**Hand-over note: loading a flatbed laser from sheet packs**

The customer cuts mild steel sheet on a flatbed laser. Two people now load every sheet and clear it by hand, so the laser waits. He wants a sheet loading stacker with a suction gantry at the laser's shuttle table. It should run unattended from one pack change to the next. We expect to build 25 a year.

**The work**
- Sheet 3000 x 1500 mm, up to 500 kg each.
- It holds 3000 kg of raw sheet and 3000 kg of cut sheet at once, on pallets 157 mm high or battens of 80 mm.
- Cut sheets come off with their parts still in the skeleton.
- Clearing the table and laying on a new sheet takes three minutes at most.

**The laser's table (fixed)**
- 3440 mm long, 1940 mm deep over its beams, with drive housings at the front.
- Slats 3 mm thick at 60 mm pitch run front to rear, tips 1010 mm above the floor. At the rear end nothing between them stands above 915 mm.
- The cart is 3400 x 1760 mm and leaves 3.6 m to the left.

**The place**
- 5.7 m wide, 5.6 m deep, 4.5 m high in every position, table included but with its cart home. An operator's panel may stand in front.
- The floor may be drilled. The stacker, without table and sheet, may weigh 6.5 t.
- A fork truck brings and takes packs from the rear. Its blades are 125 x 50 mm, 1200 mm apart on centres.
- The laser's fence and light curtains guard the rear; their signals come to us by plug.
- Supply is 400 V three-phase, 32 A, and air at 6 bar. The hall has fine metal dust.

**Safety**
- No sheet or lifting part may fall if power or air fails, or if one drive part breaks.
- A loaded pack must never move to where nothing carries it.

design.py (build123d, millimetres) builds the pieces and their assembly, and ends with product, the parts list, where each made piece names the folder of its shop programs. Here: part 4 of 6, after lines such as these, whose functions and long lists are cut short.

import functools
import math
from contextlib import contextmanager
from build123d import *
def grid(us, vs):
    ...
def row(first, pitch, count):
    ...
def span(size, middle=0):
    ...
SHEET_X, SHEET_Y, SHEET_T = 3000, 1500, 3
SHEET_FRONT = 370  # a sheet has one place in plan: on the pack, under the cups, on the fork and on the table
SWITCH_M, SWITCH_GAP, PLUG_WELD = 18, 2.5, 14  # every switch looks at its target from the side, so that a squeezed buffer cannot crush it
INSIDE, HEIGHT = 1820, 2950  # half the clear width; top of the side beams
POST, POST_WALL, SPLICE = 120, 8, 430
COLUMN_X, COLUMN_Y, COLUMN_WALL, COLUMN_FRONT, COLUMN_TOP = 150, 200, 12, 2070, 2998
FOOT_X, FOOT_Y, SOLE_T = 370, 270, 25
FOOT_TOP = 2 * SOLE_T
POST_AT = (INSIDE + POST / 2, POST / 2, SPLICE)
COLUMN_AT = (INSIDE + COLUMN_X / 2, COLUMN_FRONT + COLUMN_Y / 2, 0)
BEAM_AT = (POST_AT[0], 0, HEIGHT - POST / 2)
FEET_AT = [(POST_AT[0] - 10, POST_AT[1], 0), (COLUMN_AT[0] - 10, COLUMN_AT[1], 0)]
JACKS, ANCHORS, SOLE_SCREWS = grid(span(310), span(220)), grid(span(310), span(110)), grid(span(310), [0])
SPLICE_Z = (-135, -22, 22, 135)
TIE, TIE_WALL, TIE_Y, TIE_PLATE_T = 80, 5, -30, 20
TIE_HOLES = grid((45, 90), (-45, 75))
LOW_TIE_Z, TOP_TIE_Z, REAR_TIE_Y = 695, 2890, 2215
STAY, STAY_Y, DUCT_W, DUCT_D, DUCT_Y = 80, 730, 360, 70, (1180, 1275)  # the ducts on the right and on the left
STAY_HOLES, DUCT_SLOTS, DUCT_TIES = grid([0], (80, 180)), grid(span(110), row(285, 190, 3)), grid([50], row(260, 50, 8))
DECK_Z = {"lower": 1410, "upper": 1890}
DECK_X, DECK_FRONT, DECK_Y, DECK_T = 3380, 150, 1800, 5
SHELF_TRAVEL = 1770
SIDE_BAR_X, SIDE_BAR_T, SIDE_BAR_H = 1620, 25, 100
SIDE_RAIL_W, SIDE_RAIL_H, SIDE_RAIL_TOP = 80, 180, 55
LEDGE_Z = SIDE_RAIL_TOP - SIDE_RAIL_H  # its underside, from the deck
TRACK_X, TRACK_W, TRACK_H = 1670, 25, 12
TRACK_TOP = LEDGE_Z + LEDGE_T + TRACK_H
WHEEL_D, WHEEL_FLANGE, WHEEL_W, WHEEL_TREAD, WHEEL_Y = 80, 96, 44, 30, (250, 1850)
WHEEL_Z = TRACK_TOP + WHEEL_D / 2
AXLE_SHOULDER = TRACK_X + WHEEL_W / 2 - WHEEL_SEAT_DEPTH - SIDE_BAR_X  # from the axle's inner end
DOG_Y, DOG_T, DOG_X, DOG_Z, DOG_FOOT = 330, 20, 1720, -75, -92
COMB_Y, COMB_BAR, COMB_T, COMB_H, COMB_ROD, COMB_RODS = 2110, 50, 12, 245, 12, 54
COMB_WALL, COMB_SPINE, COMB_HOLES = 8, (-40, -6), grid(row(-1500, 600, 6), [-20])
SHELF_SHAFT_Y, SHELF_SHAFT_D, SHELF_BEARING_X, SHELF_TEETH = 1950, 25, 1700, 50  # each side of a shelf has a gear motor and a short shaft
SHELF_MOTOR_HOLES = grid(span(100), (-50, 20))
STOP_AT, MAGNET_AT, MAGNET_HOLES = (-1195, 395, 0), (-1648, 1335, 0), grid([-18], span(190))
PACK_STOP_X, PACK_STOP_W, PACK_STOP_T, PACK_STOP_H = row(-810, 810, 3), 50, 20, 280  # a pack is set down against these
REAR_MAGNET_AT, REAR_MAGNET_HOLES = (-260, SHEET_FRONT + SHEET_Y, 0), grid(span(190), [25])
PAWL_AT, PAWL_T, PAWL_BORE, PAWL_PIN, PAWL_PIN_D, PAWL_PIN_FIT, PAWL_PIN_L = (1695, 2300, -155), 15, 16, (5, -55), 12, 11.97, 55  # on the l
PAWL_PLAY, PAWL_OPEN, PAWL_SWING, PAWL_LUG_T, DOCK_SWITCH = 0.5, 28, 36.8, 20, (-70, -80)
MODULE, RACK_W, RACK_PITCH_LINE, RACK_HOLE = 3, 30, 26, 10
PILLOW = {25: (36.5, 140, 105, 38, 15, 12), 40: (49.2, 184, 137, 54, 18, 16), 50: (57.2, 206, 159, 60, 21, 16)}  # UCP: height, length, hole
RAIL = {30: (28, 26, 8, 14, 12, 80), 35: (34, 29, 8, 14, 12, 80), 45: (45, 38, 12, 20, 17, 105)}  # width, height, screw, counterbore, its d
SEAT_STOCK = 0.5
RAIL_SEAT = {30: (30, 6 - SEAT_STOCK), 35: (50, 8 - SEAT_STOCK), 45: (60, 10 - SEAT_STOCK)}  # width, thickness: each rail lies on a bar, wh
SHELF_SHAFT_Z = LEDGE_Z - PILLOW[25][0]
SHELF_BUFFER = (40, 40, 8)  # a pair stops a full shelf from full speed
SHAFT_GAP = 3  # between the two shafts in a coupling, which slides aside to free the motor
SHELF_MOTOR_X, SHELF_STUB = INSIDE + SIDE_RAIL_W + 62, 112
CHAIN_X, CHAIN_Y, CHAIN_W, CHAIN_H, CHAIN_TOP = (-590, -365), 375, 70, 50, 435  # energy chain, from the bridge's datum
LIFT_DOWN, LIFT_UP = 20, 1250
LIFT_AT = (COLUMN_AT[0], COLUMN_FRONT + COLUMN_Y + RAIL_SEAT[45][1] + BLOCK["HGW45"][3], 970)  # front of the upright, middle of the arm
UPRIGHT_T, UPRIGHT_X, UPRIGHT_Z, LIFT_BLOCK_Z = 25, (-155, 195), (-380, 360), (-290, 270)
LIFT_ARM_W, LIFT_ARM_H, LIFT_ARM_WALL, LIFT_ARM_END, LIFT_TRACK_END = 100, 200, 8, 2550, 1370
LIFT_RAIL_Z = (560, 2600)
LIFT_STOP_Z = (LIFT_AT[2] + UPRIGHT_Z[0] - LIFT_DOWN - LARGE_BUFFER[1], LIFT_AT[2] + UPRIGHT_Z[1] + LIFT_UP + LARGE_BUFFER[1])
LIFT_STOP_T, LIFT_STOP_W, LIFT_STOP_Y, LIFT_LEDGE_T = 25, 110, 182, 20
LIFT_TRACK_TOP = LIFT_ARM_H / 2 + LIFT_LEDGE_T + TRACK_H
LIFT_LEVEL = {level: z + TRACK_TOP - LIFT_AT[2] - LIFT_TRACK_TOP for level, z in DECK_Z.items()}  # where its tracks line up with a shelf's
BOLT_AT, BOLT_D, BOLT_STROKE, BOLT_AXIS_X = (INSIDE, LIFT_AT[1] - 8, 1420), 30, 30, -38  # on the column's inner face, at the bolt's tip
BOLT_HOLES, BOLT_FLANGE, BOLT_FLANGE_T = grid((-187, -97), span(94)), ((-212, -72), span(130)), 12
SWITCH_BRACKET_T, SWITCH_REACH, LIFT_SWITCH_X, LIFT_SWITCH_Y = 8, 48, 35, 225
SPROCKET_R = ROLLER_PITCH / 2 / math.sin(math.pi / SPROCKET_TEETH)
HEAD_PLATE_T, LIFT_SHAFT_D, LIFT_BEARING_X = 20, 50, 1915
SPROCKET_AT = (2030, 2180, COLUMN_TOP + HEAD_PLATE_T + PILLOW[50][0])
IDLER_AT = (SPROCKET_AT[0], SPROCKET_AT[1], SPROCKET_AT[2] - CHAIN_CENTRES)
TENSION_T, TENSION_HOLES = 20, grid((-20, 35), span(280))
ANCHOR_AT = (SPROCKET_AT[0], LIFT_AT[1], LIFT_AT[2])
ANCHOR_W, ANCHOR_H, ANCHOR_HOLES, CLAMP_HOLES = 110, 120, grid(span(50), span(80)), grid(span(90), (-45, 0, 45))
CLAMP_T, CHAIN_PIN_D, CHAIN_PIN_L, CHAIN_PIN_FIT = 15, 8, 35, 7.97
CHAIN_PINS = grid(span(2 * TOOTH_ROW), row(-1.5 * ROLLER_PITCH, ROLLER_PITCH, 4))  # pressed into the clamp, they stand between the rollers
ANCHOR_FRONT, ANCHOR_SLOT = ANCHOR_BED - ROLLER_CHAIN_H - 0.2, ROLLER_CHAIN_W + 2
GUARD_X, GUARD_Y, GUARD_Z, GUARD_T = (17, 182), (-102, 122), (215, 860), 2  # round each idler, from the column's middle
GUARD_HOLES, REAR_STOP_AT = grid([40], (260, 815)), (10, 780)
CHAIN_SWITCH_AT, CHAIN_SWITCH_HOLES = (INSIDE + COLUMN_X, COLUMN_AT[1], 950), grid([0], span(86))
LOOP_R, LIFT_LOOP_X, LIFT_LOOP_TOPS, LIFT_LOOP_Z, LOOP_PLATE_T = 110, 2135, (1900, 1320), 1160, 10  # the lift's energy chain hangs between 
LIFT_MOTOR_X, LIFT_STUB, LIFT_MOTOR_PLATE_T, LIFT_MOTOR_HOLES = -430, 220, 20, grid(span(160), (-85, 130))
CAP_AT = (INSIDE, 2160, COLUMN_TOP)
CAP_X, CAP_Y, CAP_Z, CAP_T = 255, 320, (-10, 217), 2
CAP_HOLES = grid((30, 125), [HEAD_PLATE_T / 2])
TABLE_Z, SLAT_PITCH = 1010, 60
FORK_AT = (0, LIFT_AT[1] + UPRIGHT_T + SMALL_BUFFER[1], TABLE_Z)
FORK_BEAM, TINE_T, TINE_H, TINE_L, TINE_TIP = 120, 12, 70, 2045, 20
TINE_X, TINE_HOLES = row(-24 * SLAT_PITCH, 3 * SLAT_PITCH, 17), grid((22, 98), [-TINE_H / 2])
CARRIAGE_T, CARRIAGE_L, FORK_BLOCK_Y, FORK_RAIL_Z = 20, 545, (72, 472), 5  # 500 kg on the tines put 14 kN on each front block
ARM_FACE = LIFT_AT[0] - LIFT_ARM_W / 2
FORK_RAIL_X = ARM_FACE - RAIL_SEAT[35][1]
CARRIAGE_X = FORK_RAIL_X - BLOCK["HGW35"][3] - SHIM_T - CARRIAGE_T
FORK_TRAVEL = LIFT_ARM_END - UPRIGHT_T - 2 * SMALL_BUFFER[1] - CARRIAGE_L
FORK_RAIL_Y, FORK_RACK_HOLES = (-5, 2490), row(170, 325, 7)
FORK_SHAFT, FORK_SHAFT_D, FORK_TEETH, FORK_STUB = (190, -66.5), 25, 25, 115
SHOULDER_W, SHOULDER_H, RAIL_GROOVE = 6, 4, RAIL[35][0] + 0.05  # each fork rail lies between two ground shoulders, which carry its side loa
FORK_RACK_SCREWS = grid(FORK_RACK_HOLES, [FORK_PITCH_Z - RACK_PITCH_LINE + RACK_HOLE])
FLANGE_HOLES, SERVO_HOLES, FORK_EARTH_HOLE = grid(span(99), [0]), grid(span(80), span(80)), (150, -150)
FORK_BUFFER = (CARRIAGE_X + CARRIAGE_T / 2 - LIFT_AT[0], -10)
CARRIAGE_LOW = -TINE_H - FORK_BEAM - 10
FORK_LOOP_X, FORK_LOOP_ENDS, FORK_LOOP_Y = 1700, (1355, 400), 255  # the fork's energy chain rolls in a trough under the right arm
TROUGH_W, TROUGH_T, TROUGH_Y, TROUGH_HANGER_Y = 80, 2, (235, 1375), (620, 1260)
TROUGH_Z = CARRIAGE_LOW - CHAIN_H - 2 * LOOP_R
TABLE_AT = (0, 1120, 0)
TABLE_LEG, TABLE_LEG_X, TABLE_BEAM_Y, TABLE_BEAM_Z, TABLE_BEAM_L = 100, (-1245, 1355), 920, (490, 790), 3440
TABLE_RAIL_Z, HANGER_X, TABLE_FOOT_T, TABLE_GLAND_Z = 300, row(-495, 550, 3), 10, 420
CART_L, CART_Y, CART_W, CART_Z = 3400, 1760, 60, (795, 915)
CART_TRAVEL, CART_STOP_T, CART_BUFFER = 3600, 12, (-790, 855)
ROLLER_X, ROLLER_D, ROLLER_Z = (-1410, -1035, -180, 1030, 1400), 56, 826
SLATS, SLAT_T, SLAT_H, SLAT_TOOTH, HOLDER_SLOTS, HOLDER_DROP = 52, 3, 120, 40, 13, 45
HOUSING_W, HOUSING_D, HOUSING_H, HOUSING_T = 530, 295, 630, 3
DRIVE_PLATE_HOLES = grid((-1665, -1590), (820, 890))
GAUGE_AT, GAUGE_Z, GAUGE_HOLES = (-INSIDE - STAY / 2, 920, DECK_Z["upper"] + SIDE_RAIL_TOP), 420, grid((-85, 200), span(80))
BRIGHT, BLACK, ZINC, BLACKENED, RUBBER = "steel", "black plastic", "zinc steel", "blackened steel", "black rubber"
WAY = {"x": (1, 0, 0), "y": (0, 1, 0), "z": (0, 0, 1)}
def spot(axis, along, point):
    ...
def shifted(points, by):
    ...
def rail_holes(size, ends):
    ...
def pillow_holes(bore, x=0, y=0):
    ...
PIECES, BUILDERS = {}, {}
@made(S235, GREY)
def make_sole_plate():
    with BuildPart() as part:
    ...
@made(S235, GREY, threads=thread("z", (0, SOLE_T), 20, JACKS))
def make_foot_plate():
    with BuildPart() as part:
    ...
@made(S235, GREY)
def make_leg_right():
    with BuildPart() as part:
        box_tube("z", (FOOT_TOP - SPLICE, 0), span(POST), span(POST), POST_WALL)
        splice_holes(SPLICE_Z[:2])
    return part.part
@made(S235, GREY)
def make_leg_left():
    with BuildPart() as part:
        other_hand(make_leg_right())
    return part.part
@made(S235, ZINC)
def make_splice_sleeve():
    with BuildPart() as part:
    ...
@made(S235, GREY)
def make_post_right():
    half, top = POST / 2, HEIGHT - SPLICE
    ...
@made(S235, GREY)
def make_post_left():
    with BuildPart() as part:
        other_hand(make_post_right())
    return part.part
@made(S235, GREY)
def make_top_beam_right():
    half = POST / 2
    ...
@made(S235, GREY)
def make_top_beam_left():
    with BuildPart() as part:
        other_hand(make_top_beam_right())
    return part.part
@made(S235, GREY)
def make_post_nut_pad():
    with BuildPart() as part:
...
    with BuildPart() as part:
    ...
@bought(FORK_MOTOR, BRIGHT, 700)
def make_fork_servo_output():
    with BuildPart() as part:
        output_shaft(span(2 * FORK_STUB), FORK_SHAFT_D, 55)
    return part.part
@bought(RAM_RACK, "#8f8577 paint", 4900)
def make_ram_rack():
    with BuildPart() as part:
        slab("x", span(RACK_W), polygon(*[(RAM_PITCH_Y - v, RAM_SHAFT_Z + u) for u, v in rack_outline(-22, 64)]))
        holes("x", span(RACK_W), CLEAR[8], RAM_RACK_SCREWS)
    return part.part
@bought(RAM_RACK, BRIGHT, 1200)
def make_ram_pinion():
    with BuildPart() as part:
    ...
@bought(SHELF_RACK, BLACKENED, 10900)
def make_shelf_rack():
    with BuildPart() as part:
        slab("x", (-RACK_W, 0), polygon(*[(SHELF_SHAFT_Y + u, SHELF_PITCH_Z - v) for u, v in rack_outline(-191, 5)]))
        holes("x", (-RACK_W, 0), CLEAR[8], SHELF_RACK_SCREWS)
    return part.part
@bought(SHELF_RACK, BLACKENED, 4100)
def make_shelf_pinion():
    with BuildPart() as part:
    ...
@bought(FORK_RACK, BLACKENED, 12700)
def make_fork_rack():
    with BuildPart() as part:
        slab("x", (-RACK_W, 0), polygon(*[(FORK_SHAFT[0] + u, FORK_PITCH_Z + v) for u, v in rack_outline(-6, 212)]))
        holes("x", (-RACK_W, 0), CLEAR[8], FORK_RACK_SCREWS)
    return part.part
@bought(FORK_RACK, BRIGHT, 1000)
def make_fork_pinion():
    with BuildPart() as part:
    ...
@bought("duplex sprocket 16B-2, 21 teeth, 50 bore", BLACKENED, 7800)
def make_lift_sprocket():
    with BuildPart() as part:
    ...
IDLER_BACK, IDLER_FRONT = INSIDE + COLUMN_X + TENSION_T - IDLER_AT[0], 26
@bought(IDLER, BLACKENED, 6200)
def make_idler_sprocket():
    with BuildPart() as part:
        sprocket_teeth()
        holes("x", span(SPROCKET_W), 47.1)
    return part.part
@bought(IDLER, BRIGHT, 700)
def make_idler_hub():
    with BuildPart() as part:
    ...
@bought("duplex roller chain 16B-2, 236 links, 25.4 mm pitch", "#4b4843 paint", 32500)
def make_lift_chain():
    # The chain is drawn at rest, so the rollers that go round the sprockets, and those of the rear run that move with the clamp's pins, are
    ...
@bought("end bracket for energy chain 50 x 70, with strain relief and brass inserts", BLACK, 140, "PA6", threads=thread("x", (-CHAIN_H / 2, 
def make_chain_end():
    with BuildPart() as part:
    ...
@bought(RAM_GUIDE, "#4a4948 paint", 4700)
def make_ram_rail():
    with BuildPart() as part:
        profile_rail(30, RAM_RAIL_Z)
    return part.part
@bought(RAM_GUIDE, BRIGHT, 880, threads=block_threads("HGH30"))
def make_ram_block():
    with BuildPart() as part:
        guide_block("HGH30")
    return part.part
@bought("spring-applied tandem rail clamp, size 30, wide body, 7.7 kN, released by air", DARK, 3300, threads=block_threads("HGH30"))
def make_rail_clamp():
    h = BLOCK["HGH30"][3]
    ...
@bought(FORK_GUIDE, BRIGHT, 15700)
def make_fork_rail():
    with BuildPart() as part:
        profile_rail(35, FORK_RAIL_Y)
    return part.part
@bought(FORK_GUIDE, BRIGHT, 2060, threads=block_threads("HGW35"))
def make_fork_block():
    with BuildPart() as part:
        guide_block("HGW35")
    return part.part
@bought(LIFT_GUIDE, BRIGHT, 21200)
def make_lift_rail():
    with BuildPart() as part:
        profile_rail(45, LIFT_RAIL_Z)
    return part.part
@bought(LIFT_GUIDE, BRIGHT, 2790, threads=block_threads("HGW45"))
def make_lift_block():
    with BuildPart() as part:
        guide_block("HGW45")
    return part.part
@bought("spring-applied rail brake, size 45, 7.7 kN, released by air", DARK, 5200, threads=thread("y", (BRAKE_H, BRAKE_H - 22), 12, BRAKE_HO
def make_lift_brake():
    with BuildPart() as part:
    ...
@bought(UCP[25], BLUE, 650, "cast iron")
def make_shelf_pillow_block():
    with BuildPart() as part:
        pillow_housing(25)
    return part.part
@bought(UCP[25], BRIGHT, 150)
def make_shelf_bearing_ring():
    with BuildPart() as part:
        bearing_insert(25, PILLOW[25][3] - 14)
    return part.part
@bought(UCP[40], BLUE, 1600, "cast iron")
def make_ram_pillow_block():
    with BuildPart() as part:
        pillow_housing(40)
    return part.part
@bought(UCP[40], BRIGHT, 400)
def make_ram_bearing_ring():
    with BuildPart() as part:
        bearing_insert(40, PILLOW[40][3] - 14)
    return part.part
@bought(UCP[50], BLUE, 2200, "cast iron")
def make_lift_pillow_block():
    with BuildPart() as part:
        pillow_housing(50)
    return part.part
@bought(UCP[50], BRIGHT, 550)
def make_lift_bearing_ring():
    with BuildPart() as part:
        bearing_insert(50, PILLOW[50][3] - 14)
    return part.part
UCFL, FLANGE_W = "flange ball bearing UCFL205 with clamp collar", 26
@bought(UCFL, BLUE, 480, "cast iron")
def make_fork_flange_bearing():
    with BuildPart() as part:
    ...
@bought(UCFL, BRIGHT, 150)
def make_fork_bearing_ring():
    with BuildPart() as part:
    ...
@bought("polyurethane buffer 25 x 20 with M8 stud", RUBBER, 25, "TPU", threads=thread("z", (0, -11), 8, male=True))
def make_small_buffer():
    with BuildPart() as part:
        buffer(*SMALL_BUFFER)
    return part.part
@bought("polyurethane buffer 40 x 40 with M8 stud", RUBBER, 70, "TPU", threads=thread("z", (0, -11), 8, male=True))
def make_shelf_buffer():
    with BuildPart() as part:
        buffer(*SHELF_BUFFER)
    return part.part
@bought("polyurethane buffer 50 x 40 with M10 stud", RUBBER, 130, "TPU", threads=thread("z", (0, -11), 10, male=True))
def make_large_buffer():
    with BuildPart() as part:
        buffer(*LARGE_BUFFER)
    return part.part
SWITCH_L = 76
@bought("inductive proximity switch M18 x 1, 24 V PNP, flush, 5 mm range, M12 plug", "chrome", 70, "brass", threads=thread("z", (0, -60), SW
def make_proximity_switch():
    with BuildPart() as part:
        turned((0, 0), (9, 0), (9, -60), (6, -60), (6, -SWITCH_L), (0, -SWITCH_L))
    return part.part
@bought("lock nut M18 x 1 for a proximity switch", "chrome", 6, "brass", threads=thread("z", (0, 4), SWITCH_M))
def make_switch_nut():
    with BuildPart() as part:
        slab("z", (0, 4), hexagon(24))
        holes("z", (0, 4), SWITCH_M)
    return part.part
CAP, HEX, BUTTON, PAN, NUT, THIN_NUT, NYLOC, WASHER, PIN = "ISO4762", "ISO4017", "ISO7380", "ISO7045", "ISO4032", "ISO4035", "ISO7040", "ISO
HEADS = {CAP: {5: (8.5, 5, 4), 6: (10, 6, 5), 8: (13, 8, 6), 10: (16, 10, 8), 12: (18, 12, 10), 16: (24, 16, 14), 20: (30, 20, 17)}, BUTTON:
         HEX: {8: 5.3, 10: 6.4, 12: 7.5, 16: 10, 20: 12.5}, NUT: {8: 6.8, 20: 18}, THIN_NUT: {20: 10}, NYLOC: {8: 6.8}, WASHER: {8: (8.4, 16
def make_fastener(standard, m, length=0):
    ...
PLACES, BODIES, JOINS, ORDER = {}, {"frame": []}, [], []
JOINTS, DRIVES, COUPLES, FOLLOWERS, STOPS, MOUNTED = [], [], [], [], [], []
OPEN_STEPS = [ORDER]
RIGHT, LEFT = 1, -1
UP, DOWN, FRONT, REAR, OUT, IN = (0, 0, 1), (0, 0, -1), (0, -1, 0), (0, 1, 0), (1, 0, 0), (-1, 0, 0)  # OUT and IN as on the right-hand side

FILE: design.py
@functools.cache
def shape(piece):
    return BUILDERS[piece]()


def plus(*points):
    return tuple(sum(values) for values in zip(*points))


def sided(point, side):
    return (point[0] * side, point[1], point[2])


def aimed(point, way, side=RIGHT):
    return Location(Plane(sided(point, side), z_dir=sided(way, side)))


@functools.cache
def turned_over(piece):
    """The turn and shift that make a symmetric piece its own mirror image across X."""
    middle, centres = shape(piece).bounding_box().center(), [face.bounding_box().center() for face in shape(piece).faces()]
    for k, move in enumerate((Pos(-2 * middle.X, 0, 0), Pos(0, 2 * middle.Y, 0) * Rot(0, 0, 180), Pos(0, 0, 2 * middle.Z) * Rot(0, 180, 0))):
        images = (c - Vector(WAY["xyz"[k]]) * (2 * tuple(c - middle)[k]) for c in centres[:60])
        if all(any((image - c).length < 0.05 for c in centres) for image in images):
            return move
    raise ValueError(f"{piece} needs a piece of the other hand")


def place(piece, at, side=RIGHT, body="frame", **joins):
    """Places a copy at a Location, or at a right-hand datum on the side named, and lists its joins; gives its name."""
    if not isinstance(at, Location):
        handed = f"{piece} {'right' if side == RIGHT else 'left'}"
        piece, turn = (handed, Pos()) if handed in PIECES else (piece, Pos() if side == RIGHT else turned_over(piece))
        at = Pos(sided(at, side)) * turn
    PLACES.setdefault(piece, []).append(at)
    name = f"{piece}-{len(PLACES[piece])}"
    BODIES.setdefault(body, []).append(name)
    JOINS.extend([name, other, kind] for kind, others in joins.items() for other in ([others] if isinstance(others, str) else others))
    return name


def step(names, way=None, travel=100, side=RIGHT, **more):
    if isinstance(way, list):
        more["path"] = [list(sided(move, side)) for move in way]
    elif way:
        more.update({"from": list(sided(way, side)), "travel": travel})
    OPEN_STEPS[-1].append({"put": list(names), **more})
    return names


def put(piece, at, way=None, travel=100, side=RIGHT, body="frame", **joins):
    return step([place(piece, at, side, body, **joins)], way, travel, side)[0]


@contextmanager
def group(name, way=None, travel=100, side=None):
    """What is put inside is built aside, and then goes in as one."""
    name = f"{'right' if side == RIGHT else 'left'} {name}" if side else name
    OPEN_STEPS.append([])
    yield
    steps = OPEN_STEPS.pop()
    OPEN_STEPS[-1].append({"group": name, "steps": steps})
    step([f"@{name}"], way, travel, side or RIGHT)


def fastener(standard, m, length=0):
    size = f"{m}x{length}" if standard == PIN else f"M{m}x{length}" if length else f"M{m}"
    name = {CAP: "Cap screw", HEX: "Hexagon screw", BUTTON: "Button screw", PAN: "Pan screw", NUT: "Lock nut", THIN_NUT: "Stem nut", NYLOC: "Nylon-insert nut", WASHER: "Washer", PIN: "Cross pin"}[standard] + f" {size}"
    more = {"material": "spring steel", "grams": round(m * m * length / 200)} if standard == PIN else {}
    PIECES.setdefault(name, {"bought": f"{standard} {size}", "finish": BLACKENED if standard in (CAP, NUT) or (standard, m) == (HEX, 20) else ZINC, **more})
    BUILDERS[name] = functools.partial(make_fastener, standard, m, length)
    return name


def screws(standard, m, length, at, way, seat, points, side=RIGHT, body="frame", travel=None, then=None, washers=False, **more):
    """Screws whose heads bear at seat and face the way given, at the points of a hole pattern round the datum at. All that hold a moving or shaken piece go in with thread locker."""
    axis = "xyz"[[abs(v) for v in way].index(1)]
    if isinstance(at, Location):
        places = [at * aimed(spot(axis, seat, point), way) for point in points]
        way = tuple(round(v, 4) for v in Plane(places[0]).z_dir)
    else:
        places = [aimed(plus(at, spot(axis, seat, point)), way, side) for point in points]
    if washers:
        step([place(fastener(WASHER, m), p, body=body) for p in places], way, 20, side)
        places = [p * Pos(0, 0, HEADS[WASHER][m][2]) for p in places]
    travel = travel or length + 3
    return step([place(fastener(standard, m, length), p, body=body) for p in places], [tuple(v * travel for v in way), then] if then else way, travel, side, **more)


def rail_steps(size, ends, blocks, places, shift):
    """A rail's screws go in where they lie open, then the rest with the blocks pushed along: gives each set's places, and what is pushed aside."""
    every = rail_holes(size, ends)
    covered = [at for at in every if any(abs(at - place) < 2 * size for place in places)]
    return ([at for at in every if at not in covered], {}), (covered, {"aside": {name: list(shift) for name in blocks}})


def slot_nut(point, way, along, body="head"):
    return place("Slot nut", Location(Plane(point, x_dir=along, z_dir=way)), body=body)


def cross_pin(d, length, middle, way, through, side, body):
    start = plus(middle, tuple(-v * length / 2 for v in way))
    put(fastener(PIN, d, length), aimed(start, way, side), way, length + 10, side, body, press=through)


def hinge(name, on, at, axis=OUT, **more):
    JOINTS.append({"name": name, "type": "hinge", "on": on, "moves": name, "at": list(at), "axis": list(axis), **more})


def slide(name, on, body, at, axis, ends, **more):
    JOINTS.append({"name": name, "type": "slide", "on": on, "moves": body, "at": list(at), "axis": list(axis), "range": list(ends), **more})


def per_mm(radius):
    return round(180 / math.pi / radius, 5)


def pillow_block(kind, at, shaft, body, way, travel, side, hanging=False):
    # A bearing's clamp collar is drawn as one with its inner ring
    at = Pos(sided(at, side)) * Rot(180 * hanging, 0, 0)
    step([place(f"{kind} pillow block", at), place(f"{kind} bearing ring", at, body=body, clamp=shaft)], way, travel, side)


SWITCH_TAILS = {}


def proximity_switch(name, tip, way, to_nut, side=RIGHT, body="frame", then=None):
    back = tuple(-v for v in way)
    put("Proximity switch", aimed(tip, way, side), back, 70, side, body)
    put("Switch nut", aimed(plus(tip, tuple(v * to_nut for v in back)), back, side), [tuple(v * SWITCH_L for v in back), then] if then else back, SWITCH_L, side, body)
    SWITCH_TAILS[name] = sided(plus(tip, tuple(-v * SWITCH_L for v in way)), side)


def build_table():
    legs, beams, buffers = {}, {}, []
    for end in (-1, 1):
        y = TABLE_AT[1] + end * TABLE_BEAM_Y
        with group(f"table {'front' if end < 0 else 'rear'}", *((None,) if end < 0 else (REAR, 200))):
            beams[end] = put("Table beam", (0, y, 0))
            stands = [Pos(x, y, 0) * Rot(0, 0, turn) for x, turn in zip(TABLE_LEG_X, (0, 180))]
            legs[end] = [put("Table leg", at, DOWN, weld=beams[end]) for at in stands]
            put("Table rail", (0, y, TABLE_RAIL_Z), DOWN, 400, weld=legs[end])
            put("Table track", (0, TABLE_AT[1] + end * TABLE_TRACK_Y, 0), UP, weld=beams[end])
            put("Cart stop", Pos(TABLE_BEAM_L / 2 + CART_STOP_T * (end > 0), TABLE_AT[1], 0) * Rot(0, 0, 180 * (end > 0)), OUT, weld=beams[end])
            MOUNTED.extend(put("Table foot", at, DOWN, weld=leg) for at, leg in zip(stands, legs[end]))
    rails = [put("Table cross rail", (x, TABLE_AT[1], TABLE_RAIL_Z), UP, 700, weld=[legs[-1][k], legs[1][k]]) for k, x in enumerate(TABLE_LEG_X)]
    put("Scrap tray", plus(TABLE_AT, (0, 0, TABLE_RAIL_Z + TABLE_LEG / 2)), UP, 600, weld=rails)
    front = TABLE_AT[1] + TABLE_FRONT
    step([place("Cable hanger", (x, front + 8, TABLE_BEAM_Z[0]), weld=beams[-1]) for x in HANGER_X], FRONT)
    for x, way in zip(TABLE_LEG_X, (OUT, IN)):
        put("Cable gland", aimed((x + way[0] * TABLE_LEG / 2, front + TABLE_LEG / 2, TABLE_GLAND_Z), way), way, 30)
        sides = step([place("Table housing side", (x + e, front, 0), weld=beams[-1]) for e in span(HOUSING_W - HOUSING_T)], FRONT)
        put("Table housing", (x, front, 0), FRONT, 400, weld=sides)
        lugs = step([place("Clevis lug", (x + e, front, 745), weld=beams[-1]) for e in span(48)], FRONT)
        step([place("Table rib", (x + e, front, 755), weld=beams[-1]) for e in span(290)], FRONT)
        cross_pin(20, 70, (x, front - 45, 745), OUT, lugs, RIGHT, "frame")
    for end in (-1, 1):
        buffers.append(put("Small buffer", aimed((TABLE_BEAM_L / 2, TABLE_AT[1] - end * CART_BUFFER[0], CART_BUFFER[1]), IN), IN, 15))
    with group("cart", UP, 300):
        ends = [Pos(TABLE_AT) * Rot(0, 0, turn) * Pos(0, -CART_Y / 2, 0) for turn in (0, 180)]
        long = step([place("Cart beam", at, body="cart") for at in ends])
        put("Cart nut pad", ends[0], IN, 200, body="cart", weld=long[0])
        short = step([place("Cart end", (x, TABLE_AT[1], 0), body="cart", weld=long) for x in span(CART_L - CART_W)], UP, 200)
        holders = []
        for end, beam, drop in zip((-1, 1), long, (0, HOLDER_DROP)):
            y = TABLE_AT[1] + end * (CART_Y / 2 - CART_W - HOLDER_T / 2)
            holders.append(step([place("Slat holder", (x, y, TABLE_Z - SLAT_H - drop), body="cart", weld=beam) for x in row(-1.5 * HOLDER_L, HOLDER_L, 4)], UP, 200))
            step([place("Roller pad", (x, TABLE_AT[1] + end * (CART_Y + ROLLER_PAD_T) / 2, ROLLER_Z), body="cart", weld=beam) for x in ROLLER_X], (0, end, 0))
        for end, roller in ((-1, "Cart guide roller"), (1, "Cart roller")):  # each is drawn as one with its stud
            step([place(roller, aimed((x, TABLE_AT[1] + end * (CART_Y / 2 + ROLLER_PAD_T), ROLLER_Z), (0, end, 0)), body="cart") for x in ROLLER_X], (0, end, 0), 30)
        put("Cart drive plate", ends[0], FRONT, body="cart")
        screws(CAP, 8, 25, ends[0], FRONT, -10, DRIVE_PLATE_HOLES, body="cart")
    step([place("Slat", (x, TABLE_AT[1], TABLE_Z), body="cart", rests=[h[k // HOLDER_SLOTS] for h in holders]) for k, x in enumerate(row(-(SLATS - 1) * SLAT_PITCH / 2, SLAT_PITCH, SLATS))], UP, 250)
    slide("cart", "frame", "cart", (*TABLE_AT[:2], ROLLER_Z), IN, (0, CART_TRAVEL), lifts_off=True, comes_out=True, after={"fork": FORK_TRAVEL})
    STOPS.append({"joint": "cart", "at": 0, "between": [short[1], buffers[0]]})


def build_side_frame(side):
    for at in FEET_AT:
        MOUNTED.append(put("Sole plate", at, OUT, 400, side))
    with group("leg", UP, 300, side):
        foot = put("Foot plate", plus(FEET_AT[0], (0, 0, SOLE_T)), side=side)
        put("Leg", POST_AT, UP, side=side, weld=foot)
        put("Splice sleeve", Pos(sided(plus(POST_AT, (-2, -2, 0)), side)) * Rot(0, 0, 0 if side == RIGHT else 90), UP, 300)
        for way in (FRONT, IN):
            screws(CAP, 12, 20, POST_AT, way, -POST / 2, grid([-2], SPLICE_Z[:2]), side)
    with group("side frame", UP, 300, side):
        post = put("Post", POST_AT, side=side)
        put("Post nut pad", POST_AT, DOWN, 400, side, weld=post)
        beam = put("Top beam", BEAM_AT, REAR, 200, side, weld=post)
        put("Beam nut pad", BEAM_AT, REAR, 1300, side, weld=beam)
        column = put("Column", COLUMN_AT, REAR, 200, side, weld=beam)
        put("Foot plate", plus(FEET_AT[1], (0, 0, SOLE_T)), DOWN, side=side, weld=column)
        put("Head plate", CAP_AT, UP, side=side, weld=column)
        put("Bolt seat", BOLT_AT, IN, side=side, weld=column)
        put("Lift rail seat", Pos(side * COLUMN_AT[0], COLUMN_FRONT + COLUMN_Y, 0), REAR, weld=column)
        for z, under, turn in zip(LIFT_STOP_Z, (LIFT_STOP_T, 0), (0, 180)):
            stop = put("Lift stop", plus(COLUMN_AT, (0, 0, z - under)), REAR, side=side, weld=column)
            if side == RIGHT:
                put("Switch bracket", Pos(plus(COLUMN_AT, (LIFT_SWITCH_X, LIFT_SWITCH_Y, z))) * Rot(0, turn, 0), REAR, weld=stop)
        for z in DECK_Z.values():
            at = (INSIDE, 0, z)
            rail = put("Side rail", at, OUT, 300, side, weld=[post, column])
            plate = put("Support plate", at, IN, 200, side, weld=[post, column, rail])
            put("Track end", (TRACK_X, 0, z + TRACK_TOP), UP, 50, side, weld=put("Shelf track", (TRACK_X, 0, z + TRACK_TOP), UP, 50, side, weld=plate))
            step([place("Support gusset", (INSIDE, y, z + LEDGE_Z), side, weld=[plate, upright]) for y, upright in ((POST_AT[1], post), (COLUMN_AT[1] + 50, column))], IN, 200, side)
            step([place("Buffer stand", (DOG_X, y, z + DOG_Z), side, weld=plate) for y in (DOG_Y - SHELF_BUFFER[1] - DOG_T, DOG_Y + DOG_T + SHELF_TRAVEL + SHELF_BUFFER[1])], UP, 50)
            put("Support slope", at, UP, 200, side, weld=[plate, rail])
            put("Motor hanger", (INSIDE + SIDE_RAIL_W, SHELF_SHAFT_Y, z + SHELF_SHAFT_Z), OUT, side=side, weld=rail)
            if side == RIGHT:
                put("Pawl lug", plus(PAWL_AT, (0, 0, z)), DOWN, weld=plate)
        put("Cable duct", (INSIDE + SIDE_RAIL_W - DUCT_D, DUCT_Y[side == LEFT], GAUGE_AT[2]), OUT, 200, side, weld=[rail, beam])
        if side == RIGHT:
            put("Loop bearer", (LIFT_LOOP_X, COLUMN_FRONT - LOOP_PLATE_T, LIFT_LOOP_TOPS[0]), OUT, 250, weld=column)
            stay = (INSIDE + STAY / 2, STAY_Y, GAUGE_AT[2])
            put("Stay", stay, OUT, 200, weld=[rail, beam])
            screws(BUTTON, 5, 8, stay, FRONT, -POST / 2, STAY_HOLES)
        else:
            put("Gauge plate", plus(GAUGE_AT, (0, 0, GAUGE_Z)), UP, weld=put("Gauge post", GAUGE_AT, UP, weld=rail))
    for way in (FRONT, IN):
        screws(CAP, 12, 20, POST_AT, way, -POST / 2, grid([-2], SPLICE_Z[2:]), side)
    for at in FEET_AT:
        screws(CAP, 16, 45, at, UP, FOOT_TOP, SOLE_SCREWS, side)
        step([place(fastener(NUT, 20), Pos(sided(plus(at, (*p, FOOT_TOP)), side))) for p in JACKS], UP, 30)
        screws(HEX, 20, 150, at, UP, SOLE_T + 150, JACKS, side)


def build_ties():
    for name, y, z, turn in (("front tie", 0, LOW_TIE_Z, 0), ("low rear tie", REAR_TIE_Y, LOW_TIE_Z, 180), ("top rear tie", REAR_TIE_Y, TOP_TIE_Z, 180)):
        at = Pos(0, y, z) * Rot(0, 0, turn)
        with group(name, REAR if turn else FRONT, 400):
            tie = put("Tie", at)
            for side in (RIGHT, LEFT):
                plate = put("Tie plate", at * Pos(side * (INSIDE - TIE_PLATE_T / 2) - TIE_PLATE_T / 2, 0, 0), (side * (-1 if turn else 1), 0, 0), weld=tie)
                if not turn:
                    gusset = put("Tie gusset", (INSIDE - TIE_PLATE_T, y, z), UP, side=side, weld=[tie, plate])
                    put("Tie doubler", (INSIDE - TIE_PLATE_T, y, z), UP, side=side, weld=gusset)
            if z == TOP_TIE_Z:
                put("Lift motor plate", (LIFT_MOTOR_X, SPROCKET_AT[1], z + TIE / 2), UP, weld=tie)
        for side in (RIGHT, LEFT):
            screws(HEX, 12, 35 if turn else 40, at, (-side, 0, 0), side * (INSIDE - TIE_PLATE_T), TIE_HOLES, travel=300 if turn else None)


BOLTS = {RIGHT: "right bolt", LEFT: "left bolt"}


def bolts_at(stroke):
    return {name: stroke for name in BOLTS.values()}


def parked(level):
    """The lift stands on its bolts and holds this level's pawl down, ready for the shelf."""
    return {"fork": FORK_TRAVEL, "lift": LIFT_LEVEL[level], **bolts_at(BOLT_STROKE)}


def build_shelf_drive(level, side):
    """Gives its joint, its pinion and the two parts of its motor."""
    turning, axis = f"{level} shelf {'shaft' if side == RIGHT else 'left shaft'}", (0, SHELF_SHAFT_Y, DECK_Z[level] + SHELF_SHAFT_Z)
    with group(turning, [(0, 0, -155), (side * 600, 0, 0)]):
        at = plus(axis, (SHELF_PINION_X, 0, 0))
        shaft = put("Shelf shaft", at, side=side, body=turning)
        pinion = put("Shelf pinion", at, IN, 100, side, turning)
        cross_pin(8, 50, plus(at, (-30, 0, 0)), REAR, [shaft, pinion], side, turning)
        pillow_block("Shelf", plus(axis, (SHELF_BEARING_X, 0, 0)), shaft, turning, OUT, 200, side, hanging=True)
        coupling = put("Small coupling", Pos(sided(plus(axis, (SHELF_SHAFT_X[1] + SHAFT_GAP / 2, 0, 0)), side)), OUT, 60, side, turning, clamp=shaft)
    screws(HEX, 12, 30, axis, DOWN, PILLOW[25][0] - PILLOW[25][4], pillow_holes(25, SHELF_BEARING_X), side, travel=220)
    at = plus(axis, (SHELF_MOTOR_X, 0, 0))
    motor = step([place("Shelf gear motor", Pos(sided(at, side))), place("Shelf motor output", at, side, turning, clamp=coupling)], OUT, 160, side)
    screws(CAP, 8, 25, at, IN, -62, SHELF_MOTOR_HOLES, side, then=(0, 0, -130))
    hinge(turning, "frame", sided(at, side))
    return turning, pinion, motor


def build_pawl(level):
    at, name = plus(PAWL_AT, (0, 0, DECK_Z[level])), f"{level} pawl"
    with group(name, [(-10, 0, 0), (0, -45, 0), (0, 0, -60), (-300, 0, 0)]):
        pawl = put("Shelf pawl", at, body=name)
        pin = put("Pawl pin", at, REAR, 30, body=name, press=pawl)
    put("Pawl screw", aimed(at, FRONT), [(0, -40, 0), (-300, 0, 0)])  # with thread locker
    tip = LIFT_AT[1] - CAM_T - SWITCH_GAP
    proximity_switch(f"{level} dock", plus(at, spot("y", tip - at[1], DOCK_SWITCH)), REAR, tip - at[1], then=(-300, 0, 0))
    hinge(name, "frame", at, FRONT, range=[0, PAWL_SWING])
    plate = f"Support plate-{list(DECK_Z).index(level) + 1}"
    STOPS.extend({"joint": name, "at": end, "between": [pawl, plate]} for end in (0, PAWL_SWING))
    FOLLOWERS.append({"joint": name, "between": [pin, "Pawl cam-1"], "toward": -1})


def build_shelf(level):
    z, body, buffers, racks, dogs = DECK_Z[level], f"{level} shelf", [], [], []
    build_pawl(level)
    drives = [build_shelf_drive(level, side) for side in (RIGHT, LEFT)]
    for side in (RIGHT, LEFT):
        buffers.append([put("Shelf buffer", aimed((DOG_X, y, z + DOG_Z), way, side), way, 15) for y, way in ((DOG_Y - SHELF_BUFFER[1], REAR), (DOG_Y + DOG_T + SHELF_TRAVEL + SHELF_BUFFER[1], FRONT))])
    for name, (x, y) in zip(("home", "out"), SHELF_SWITCHES):
        proximity_switch(f"{body} {name}", (INSIDE + x, y, z + DOG_FOOT - SWITCH_GAP), UP, DOG_FOOT - SWITCH_GAP - LEDGE_Z)
    with group(body, [(0, 0, 70), (0, -2400, 0)]):
        bars = step([place("Side bar", (SIDE_BAR_X, 0, z), side, body) for side in (RIGHT, LEFT)])
        ribs = step([place("Shelf rib" if k else "Front rib", (0, y, z - DECK_T), body=body, weld=bars) for k, y in enumerate(RIB_Y)], UP, 150)
        webs = step([place("Pack stop web", (x, 0, z), body=body, weld=ribs[-2:]) for x in PACK_STOP_X], UP) if level == "upper" else []
        deck = put("Deck", (0, 0, z), UP, body=body, weld=ribs + bars + webs)
        if level == "upper":
            step([place("Pack stop", (x, SHEET_FRONT + SHEET_Y, z), body=body, weld=deck) for x in PACK_STOP_X], UP)
        else:
            put("Deck apron", (0, 0, z), UP, body=body, weld=[deck] + bars)
        comb_at = (0, COMB_Y, z)
        comb_bar = put("Comb bar", comb_at, REAR, body=body, weld=bars)
        for side, bar in zip((RIGHT, LEFT), bars):
            put("Comb horn", plus(comb_at, (DECK_X / 2, 0, 0)), OUT, side=side, body=body, weld=comb_bar)
            put("Shelf corner", (SIDE_BAR_X, DECK_FRONT, z), FRONT, side=side, body=body, weld=[bar, ribs[0]])
            dogs.append(put("Shelf dog", (DOG_X, DOG_Y, z), OUT, side=side, body=body, weld=bar))
        put("Comb" if level == "upper" else "Lower comb", comb_at, UP, 100, body=body)
        screws(BUTTON, 8, 20, comb_at, FRONT, -COMB_T, COMB_HOLES, body=body)
        for side, bar in zip((RIGHT, LEFT), bars):
            racks.append(put("Shelf rack", (SIDE_BAR_X, 0, z), DOWN, side=side, body=body))
            screws(CAP, 8, 40, (SIDE_BAR_X, 0, z), IN, -RACK_W, SHELF_RACK_SCREWS, side, body)
            for y in WHEEL_Y:
                name = f"{body} {'right' if side == RIGHT else 'left'} {'front' if y == WHEEL_Y[0] else 'rear'} wheel"
                along = lambda x: aimed((x, y, z + WHEEL_Z), OUT, side)
                axle = put("Wheel axle", along(SIDE_BAR_X), OUT, 60, side, body, press=bar)
                wheel = put("Shelf wheel", along(TRACK_X - WHEEL_W / 2), OUT, 60, side, name)
                seat = SIDE_BAR_X + AXLE_SHOULDER
                step([place("Wheel bearing outer", along(seat), body=name, press=wheel), place("Wheel bearing inner", along(seat), body=body)], OUT, 50, side)
                put("Circlip", along(SIDE_BAR_X + AXLE_GROOVE), OUT, 20, side, body, snap=axle)
                hinge(name, body, sided((TRACK_X, y, z + WHEEL_Z), side))
        if level == "upper":
            put("Pallet stop", plus(STOP_AT, (0, 0, z)), UP, body=body)
            screws(CAP, 8, 55, plus(STOP_AT, (0, 0, z)), UP, 35, [(0, 0)], body=body)
            put("Separator magnet", plus(MAGNET_AT, (0, 0, z)), UP, body=body)
            screws(CAP, 8, 25, plus(MAGNET_AT, (0, 0, z)), UP, 8, MAGNET_HOLES, body=body)
            put("Rear magnet", plus(REAR_MAGNET_AT, (0, 0, z)), UP, body=body)
            screws(CAP, 8, 25, plus(REAR_MAGNET_AT, (0, 0, z)), UP, 8, REAR_MAGNET_HOLES, body=body)
            step([place(fastener(NYLOC, 8), aimed((*p, z - DECK_T), DOWN), body=body) for p in [STOP_AT[:2]] + shifted(MAGNET_HOLES, MAGNET_AT) + shifted(REAR_MAGNET_HOLES, REAR_MAGNET_AT)], DOWN, 150)
    slide(body, "frame", body, (0, DECK_FRONT, z), REAR, (0, SHELF_TRAVEL), lifts_off=True, after=parked(level))
    COUPLES.extend({"follows": turning, "drive": body, "ratio": -per_mm(MODULE * SHELF_TEETH / 2), "between": [pinion, rack], "unit": True} for (turning, pinion, _), rack in zip(drives, racks))
    STOPS.extend({"joint": body, "at": at, "between": [dogs[0], buffer]} for at, buffer in zip((0, SHELF_TRAVEL), buffers[0]))
    DRIVES.extend({"joint": body, "by": motor, "rated": 925, "peak": 1850, "speed": 180, "brake": True} for _, _, motor in drives)
    return deck


def along_arm(x, side):
    return Location(Plane(sided((x, FORK_AT[1], FORK_AT[2] + FORK_RAIL_Z), side), x_dir=(0, 0, -side), z_dir=REAR))


def build_fork(uprights):
    """Goes into the lift's carriage; gives the tines."""
    axis, pinions, racks = plus(FORK_AT, (0, *FORK_SHAFT)), [], []
    for side in (RIGHT, LEFT):
        at = along_arm(FORK_RAIL_X, side)
        guide = step([place("Fork rail", at, body="lift")] + [place("Fork block", at * Pos(0, 0, y), body="fork") for y in FORK_BLOCK_Y], IN, 400, side)
        for ys, aside in rail_steps(35, FORK_RAIL_Y, guide[1:], FORK_BLOCK_Y, (0, 650, 0)):
            screws(CAP, 8, 30, FORK_AT, IN, FORK_RAIL_X - RAIL[35][1] + RAIL[35][4], grid(ys, [FORK_RAIL_Z]), side, "lift", 300, **aside)
    with group("fork", [(0, 0, -30), (0, 1500, 0), (0, 0, -500)]):
        beam = put("Fork beam", FORK_AT, body="fork")
        plates = [put("Carriage plate", plus(FORK_AT, (CARRIAGE_X, 0, 0)), OUT, side=side, body="fork", weld=beam) for side in (RIGHT, LEFT)]
        step([place("Tine lug", plus(FORK_AT, (x, 0, 0)), body="fork", weld=beam) for x in TINE_X], UP)
        put("Loop driver", plus(FORK_AT, (FORK_LOOP_X, 0, CARRIAGE_LOW)), IN, body="fork", weld=plates[0])
        put("Servo bracket", plus(FORK_AT, (-55, 0, 0)), REAR, body="fork", weld=beam)
        servo = step([place("Fork servo", axis, body="fork"), place("Fork servo output", axis, body="fork shaft")], REAR, 200)
        screws(CAP, 8, 25, axis, IN, -67, SERVO_HOLES, body="fork")
        at = plus(axis, (CARRIAGE_X - FLANGE_W / 2, 0, 0))
        for side in (RIGHT, LEFT):
            turn = Pos(sided(at, side)) * Rot(0, 90 - 90 * side, 0)
            ring = step([place("Fork flange bearing", turn, body="fork"), place("Fork bearing ring", turn, body="fork shaft")], IN, 100, side)[1]
            screws(HEX, 12, 30, at, IN, FLANGE_W / 2 - 14, FLANGE_HOLES, side, "fork")
            coupling = put("Small coupling", Pos(sided(plus(axis, (FORK_STUB + SHAFT_GAP / 2, 0, 0)), side)), OUT, 60, side, "fork shaft", clamp=servo[1])
            shaft = put("Fork shaft", axis, OUT, ARM_FACE, side, "fork shaft", clamp=[ring, coupling])
            pinions.append(put("Fork pinion", plus(axis, (ARM_FACE, 0, 0)), OUT, 80, side, "fork shaft", clamp=shaft))  # its clamp hub is drawn plain
    for side in (RIGHT, LEFT):
        step([place("Fitting shim", plus(FORK_AT, (CARRIAGE_X + CARRIAGE_T, y, FORK_RAIL_Z)), side, "fork") for y in FORK_BLOCK_Y], [(0, 0, -170), (0, 60, 0), (0, 0, -400)])
        screws(CAP, 10, 35, FORK_AT, IN, CARRIAGE_X, FORK_BLOCK_HOLES, side, "fork", 200)
        racks.append(put("Fork rack", plus(FORK_AT, (ARM_FACE, 0, 0)), [(0, 0, -20), (0, 30, 0), (0, 0, -280)], side=side, body="lift"))
        screws(CAP, 8, 40, FORK_AT, IN, ARM_FACE - RACK_W, FORK_RACK_SCREWS, side, "lift", 250)
    for y, holes_at, z, way, wall, body in zip(FORK_LOOP_ENDS, FORK_LOOP_HOLES, (TROUGH_Z, CARRIAGE_LOW), (DOWN, UP), (TROUGH_T, LOOP_PLATE_T), ("lift", "fork")):
        at, inward = plus(FORK_AT, (FORK_LOOP_X, 0, z)), tuple(-v for v in way)
        put("Chain end", Location(Plane(plus(at, (0, y, inward[2] * CHAIN_H / 2)), x_dir=inward, z_dir=FRONT)), inward, 60, body=body)
        screws(CAP, 6, wall + 6, at, way, way[2] * wall, holes_at, body=body)
    tines = []
    for x in TINE_X[::-1]:
        tines.append(put("Tine", plus(FORK_AT, (x, 0, 0)), UP, 150, body="fork"))
        screws(HEX, 12, 25, plus(FORK_AT, (x, 0, 0)), IN, -TINE_T / 2, TINE_HOLES, body="fork")
    slide("fork", "lift", "fork", FORK_AT, REAR, (0, FORK_TRAVEL))
    hinge("fork shaft", "fork", axis)
    COUPLES.append({"follows": "fork shaft", "drive": "fork", "ratio": -per_mm(MODULE * FORK_TEETH / 2), "between": [pinions[0], racks[0]], "unit": True})
    STOPS.extend({"joint": "fork", "at": at, "between": [plates[0], buffer]} for at, buffer in zip((0, FORK_TRAVEL), uprights))
    DRIVES.append({"joint": "fork", "by": servo, "rated": 2650, "peak": 5300, "speed": 333, "brake": True})
    return tines

def build_lift():
    stops, anchors, sprockets, idlers = {}, {}, {}, {}
    for side in (RIGHT, LEFT):
        at = Pos(side * COLUMN_AT[0], COLUMN_FRONT + COLUMN_Y + RAIL_SEAT[45][1], 0)
        heights = [LIFT_AT[2] + z for z in LIFT_BLOCK_Z]
        guide = step([place("Lift rail", at)] + [place("Lift block", at * Pos(0, 0, z), body="lift") for z in heights], [(0, 60, 0), (300, 0, 0)], side=side)
        for zs, aside in rail_steps(45, LIFT_RAIL_Z, guide[1:], heights, (0, 0, 280)):
            screws(CAP, 12, 40, at, REAR, RAIL[45][1] - RAIL[45][4], grid([0], zs), travel=100, **aside)
        step([place("Lift brake", at * Pos(0, 0, LIFT_AT[2]) * Rot(0, turn, 0), body="lift") for turn in (0, 180)], REAR)
        unit = step([place("Bolt cylinder", BOLT_AT, side), place("Locking bolt", BOLT_AT, side, BOLTS[side])], [(-25, 0, 0), (0, 500, 0)], side=side)
        screws(CAP, 12, 25, BOLT_AT, IN, -BOLT_FLANGE_T, BOLT_HOLES, side, then=(0, 500, 0))
        slide(BOLTS[side], "frame", BOLTS[side], sided(plus(BOLT_AT, (BOLT_AXIS_X, 0, 0)), side), REAR, (0, BOLT_STROKE), after={"fork": FORK_TRAVEL, "lift": LIFT_LEVEL["lower"]})
        STOPS.extend({"joint": BOLTS[side], "at": end, "between": unit[::-1]} for end in (0, BOLT_STROKE))
        DRIVES.append({"joint": BOLTS[side], "by": unit, "rated": 330, "peak": 750, "speed": 150})  # at 6 bar, drawing back and pushing
        stops[side] = [put("Large buffer", aimed(plus(COLUMN_AT, (0, LIFT_STOP_Y, z)), way, side), way, 15) for z, way in zip(LIFT_STOP_Z, (UP, DOWN))]
    with group("lift carriage", [(0, 15, 0), (0, 0, 60), (0, 2300, 0)]):
        uprights, ends = step([place("Upright", LIFT_AT, side, "lift") for side in (RIGHT, LEFT)]), []
        put("Lift tie", (0, LIFT_AT[1] + UPRIGHT_T, LIFT_AT[2] - 250), REAR, body="lift", weld=uprights)  # the arms' rear ends stand free, so that a truck can drive in between them
        for side, upright in zip((RIGHT, LEFT), uprights):
            arm = put("Lift arm", LIFT_AT, REAR, side=side, body="lift", weld=upright)
            for turn, way in ((0, UP), (180, DOWN)):
                put("Lift knee", Pos(sided(LIFT_AT, side)) * Rot(0, turn, 0), REAR, body="lift", weld=[upright, arm])
            seat = put("Fork rail seat", along_arm(ARM_FACE, side), IN, side=side, body="lift", weld=arm)
            at = along_arm(FORK_RAIL_X - SEAT_STOCK, side)
            step([place("Rail shoulder", at * Pos(x, 0, 0), body="lift", weld=seat) for x in span(RAIL_GROOVE + SHOULDER_W - SEAT_STOCK)], IN, side=side)
            ledge = put("Lift ledge", LIFT_AT, UP, 400, side, "lift", weld=[arm, upright])
            put("Lift track", (TRACK_X, LIFT_AT[1], LIFT_AT[2] + LIFT_TRACK_TOP), UP, side=side, body="lift", weld=ledge)
            ends.append(put("Arm end", plus(LIFT_AT, (0, LIFT_ARM_END, 0)), REAR, side=side, body="lift", weld=arm))
            if side == RIGHT:
                put("Pawl cam", PAWL_ON_LIFT, DOWN, body="lift", weld=ledge)
                put("Loop ear", (LIFT_LOOP_X, LIFT_AT[1], LIFT_LOOP_TOPS[1]), OUT, body="lift", weld=upright)
                at = plus(FORK_AT, (FORK_LOOP_X, 0, TROUGH_Z))
                hangers = step([place("Trough hanger", plus(at, (0, y, 0)), body="lift", weld=arm) for y in TROUGH_HANGER_Y], DOWN)
                put("Loop trough", at, UP, body="lift", weld=hangers)
        put("Switch bracket", Pos(plus(LIFT_AT, (FORK_BUFFER[0], LIFT_ARM_END, LIFT_ARM_H / 2))) * Rot(90, 0, 0), UP, body="lift", weld=ends[0])
        buffers = [[put("Small buffer", aimed(plus(LIFT_AT, spot("y", y, FORK_BUFFER)), way, side), way, 15, body="lift") for y, way in ((UPRIGHT_T, REAR), (LIFT_ARM_END, FRONT))] for side in (RIGHT, LEFT)]
        tines = build_fork(buffers[0])
        tip = FORK_ON_LIFT[1] + CARRIAGE_TOP + SWITCH_GAP
        for name, y, t in (("fork in", FORK_IN_SWITCH[1], LIFT_LEDGE_T), ("fork out", LIFT_ARM_END - SWITCH_REACH, SWITCH_BRACKET_T)):
            proximity_switch(name, plus(LIFT_AT, (FORK_BUFFER[0], y, tip)), DOWN, LIFT_ARM_H / 2 + t - tip, body="lift")
    for side in (RIGHT, LEFT):
        screws(CAP, 12, 45, LIFT_AT, REAR, UPRIGHT_T, LIFT_BLOCK_HOLES, side, "lift", washers=True)
    for y, z, way, body in zip((COLUMN_FRONT, LIFT_AT[1]), LIFT_LOOP_TOPS, (FRONT, REAR), ("frame", "lift")):
        at, inward = (LIFT_LOOP_X, y, z), tuple(-v for v in way)
        put("Chain end", Location(Plane(plus(at, (0, inward[1] * CHAIN_H / 2, 0)), x_dir=inward, z_dir=DOWN)), OUT, body=body)
        screws(CAP, 6, 16, at, way, way[1] * LOOP_PLATE_T, LOOP_HOLES, body=body)
    for name, z, way in zip(("lift down", "lift up"), LIFT_STOP_Z, (UP, DOWN)):
        tip = LIFT_AT[1] + UPRIGHT_T + SWITCH_GAP
        proximity_switch(name, (COLUMN_AT[0] + LIFT_SWITCH_X, tip, z + way[2] * SWITCH_REACH), FRONT, COLUMN_AT[1] + LIFT_SWITCH_Y + SWITCH_BRACKET_T - tip)
    axis = (0, *SPROCKET_AT[1:])
    at = plus(axis, (LIFT_MOTOR_X, 0, 0))
    motor = step([place("Lift gear motor", at), place("Lift motor output", at, body="lift shaft")], UP, 400)
    screws(HEX, 16, 40, at, DOWN, LIFT_MOTOR_FOOT - LIFT_MOTOR_PLATE_T, LIFT_MOTOR_HOLES, travel=200)
    hinge("lift shaft", "frame", axis)
    for side in (RIGHT, LEFT):
        coupling = put("Lift coupling", Pos(plus(axis, (LIFT_MOTOR_X + side * (LIFT_STUB + SHAFT_GAP / 2), 0, 0))), OUT, 120, side, "lift shaft", clamp=motor[1])  # its clamp levels the two chains
        with group("lift shaft", [(110, 0, 0), (0, 0, 400)], side=side):
            shaft = put("Lift shaft", axis, side=side, body="lift shaft", clamp=coupling)
            pillow_block("Lift", plus(axis, (LIFT_BEARING_X, 0, 0)), shaft, "lift shaft", OUT, 200, side)
            sprockets[side] = put("Lift sprocket", Pos(sided(SPROCKET_AT, side)) * Rot(0, 90 - 90 * side, 0), OUT, 120, side, "lift shaft")
            cross_pin(16, 90, plus(SPROCKET_AT, (SPROCKET_PIN, 0, 0)), UP, [shaft, sprockets[side]], side, "lift shaft")
        screws(HEX, 16, 40, axis, UP, PILLOW[50][4] - PILLOW[50][0], pillow_holes(50, LIFT_BEARING_X), side)
        at, name = (INSIDE + COLUMN_X, *IDLER_AT[1:]), f"{'right' if side == RIGHT else 'left'} idler"
        put("Tension plate", at, OUT, side=side)
        screws(HEX, 12, 35, at, OUT, TENSION_T, TENSION_HOLES, side, washers=True)
        turn = Pos(sided(IDLER_AT, side)) * Rot(0, 90 - 90 * side, 0)
        idler = step([place("Idler sprocket", turn, body=name), place("Idler hub", turn)], OUT, 100, side)[0]
        screws(HEX, 16, 80, IDLER_AT, OUT, IDLER_FRONT, [(0, 0)], side)
        chain = step([place("Lift chain", Pos(sided(SPROCKET_AT, side)))], in_place="wound")[0]  # laid round its sprockets and closed with a connecting link, which is not drawn
        anchors[side] = put("Chain anchor", ANCHOR_AT, UP, 500, side, "lift")
        screws(CAP, 12, 45, ANCHOR_AT, REAR, UPRIGHT_T, ANCHOR_HOLES, side, "lift")
        with group("chain clamp", [(0, -25, 0), (150, 0, 0)], side=side):
            at = plus(ANCHOR_AT, (0, ANCHOR_FRONT, 0))
            clamp = put("Chain clamp", at, side=side, body="lift")
            step([place("Chain pin", sided(plus(at, (x, -CLAMP_T, z)), side), body="lift", press=clamp) for x, z in CHAIN_PINS], REAR, 30)
        screws(CAP, 8, 30, ANCHOR_AT, FRONT, ANCHOR_FRONT - CLAMP_T, CLAMP_HOLES, side, "lift")
        put("Chain switch", Pos(sided(CHAIN_SWITCH_AT, side)) * Rot(0, 90 - 90 * side, 0), OUT, 120, side)
        screws(CAP, 5, 12, CHAIN_SWITCH_AT, OUT, 5, CHAIN_SWITCH_HOLES, side, travel=120)
        with group("idler guard", OUT, 250, side):
            guard = put("Idler guard", COLUMN_AT, side=side)
            put("Guard floor", COLUMN_AT, DOWN, side=side, weld=guard)
            button_at = aimed(plus(COLUMN_AT, spot("x", GUARD_X[1], REAR_STOP_AT)), OUT, side)
            step([place("Stop collar", button_at, clamp=guard), place("Stop button", button_at)], OUT, side=side)
        screws(BUTTON, 6, 12, COLUMN_AT, FRONT, GUARD_Y[0], GUARD_HOLES, side)
        hinge(name, "frame", sided(IDLER_AT, side))
        COUPLES.append({"follows": name, "drive": "lift shaft", "between": [idler, sprockets[side]], "belt": chain})
        with group("cap", UP, 300, side):
            hood = put("Cap hood", CAP_AT, side=side)
            put("Cap side", plus(CAP_AT, (CAP_X - CAP_T, 0, 0)), OUT, side=side, weld=hood)
            put("Cap slotted side", plus(CAP_AT, (-CAP_T, 0, 0)), IN, side=side, weld=hood)
        for way in (FRONT, REAR):
            screws(BUTTON, 6, 12, CAP_AT, way, way[1] * CAP_Y / 2, CAP_HOLES, side)
    slide("lift", "frame", "lift", (0, *LIFT_AT[1:]), UP, (-LIFT_DOWN, LIFT_UP), after={"fork": FORK_TRAVEL})
    COUPLES.append({"follows": "lift shaft", "drive": "lift", "ratio": per_mm(SPROCKET_R), "between": [sprockets[RIGHT], anchors[RIGHT]], "belt": "Lift chain-1"})
    STOPS.extend({"joint": "lift", "at": at, "between": [uprights[0], buffer]} for at, buffer in zip((-LIFT_DOWN, LIFT_UP), stops[RIGHT]))
    DRIVES.append({"joint": "lift", "by": motor, "rated": 17000, "peak": 34000, "speed": 165, "brake": True})
    return tines
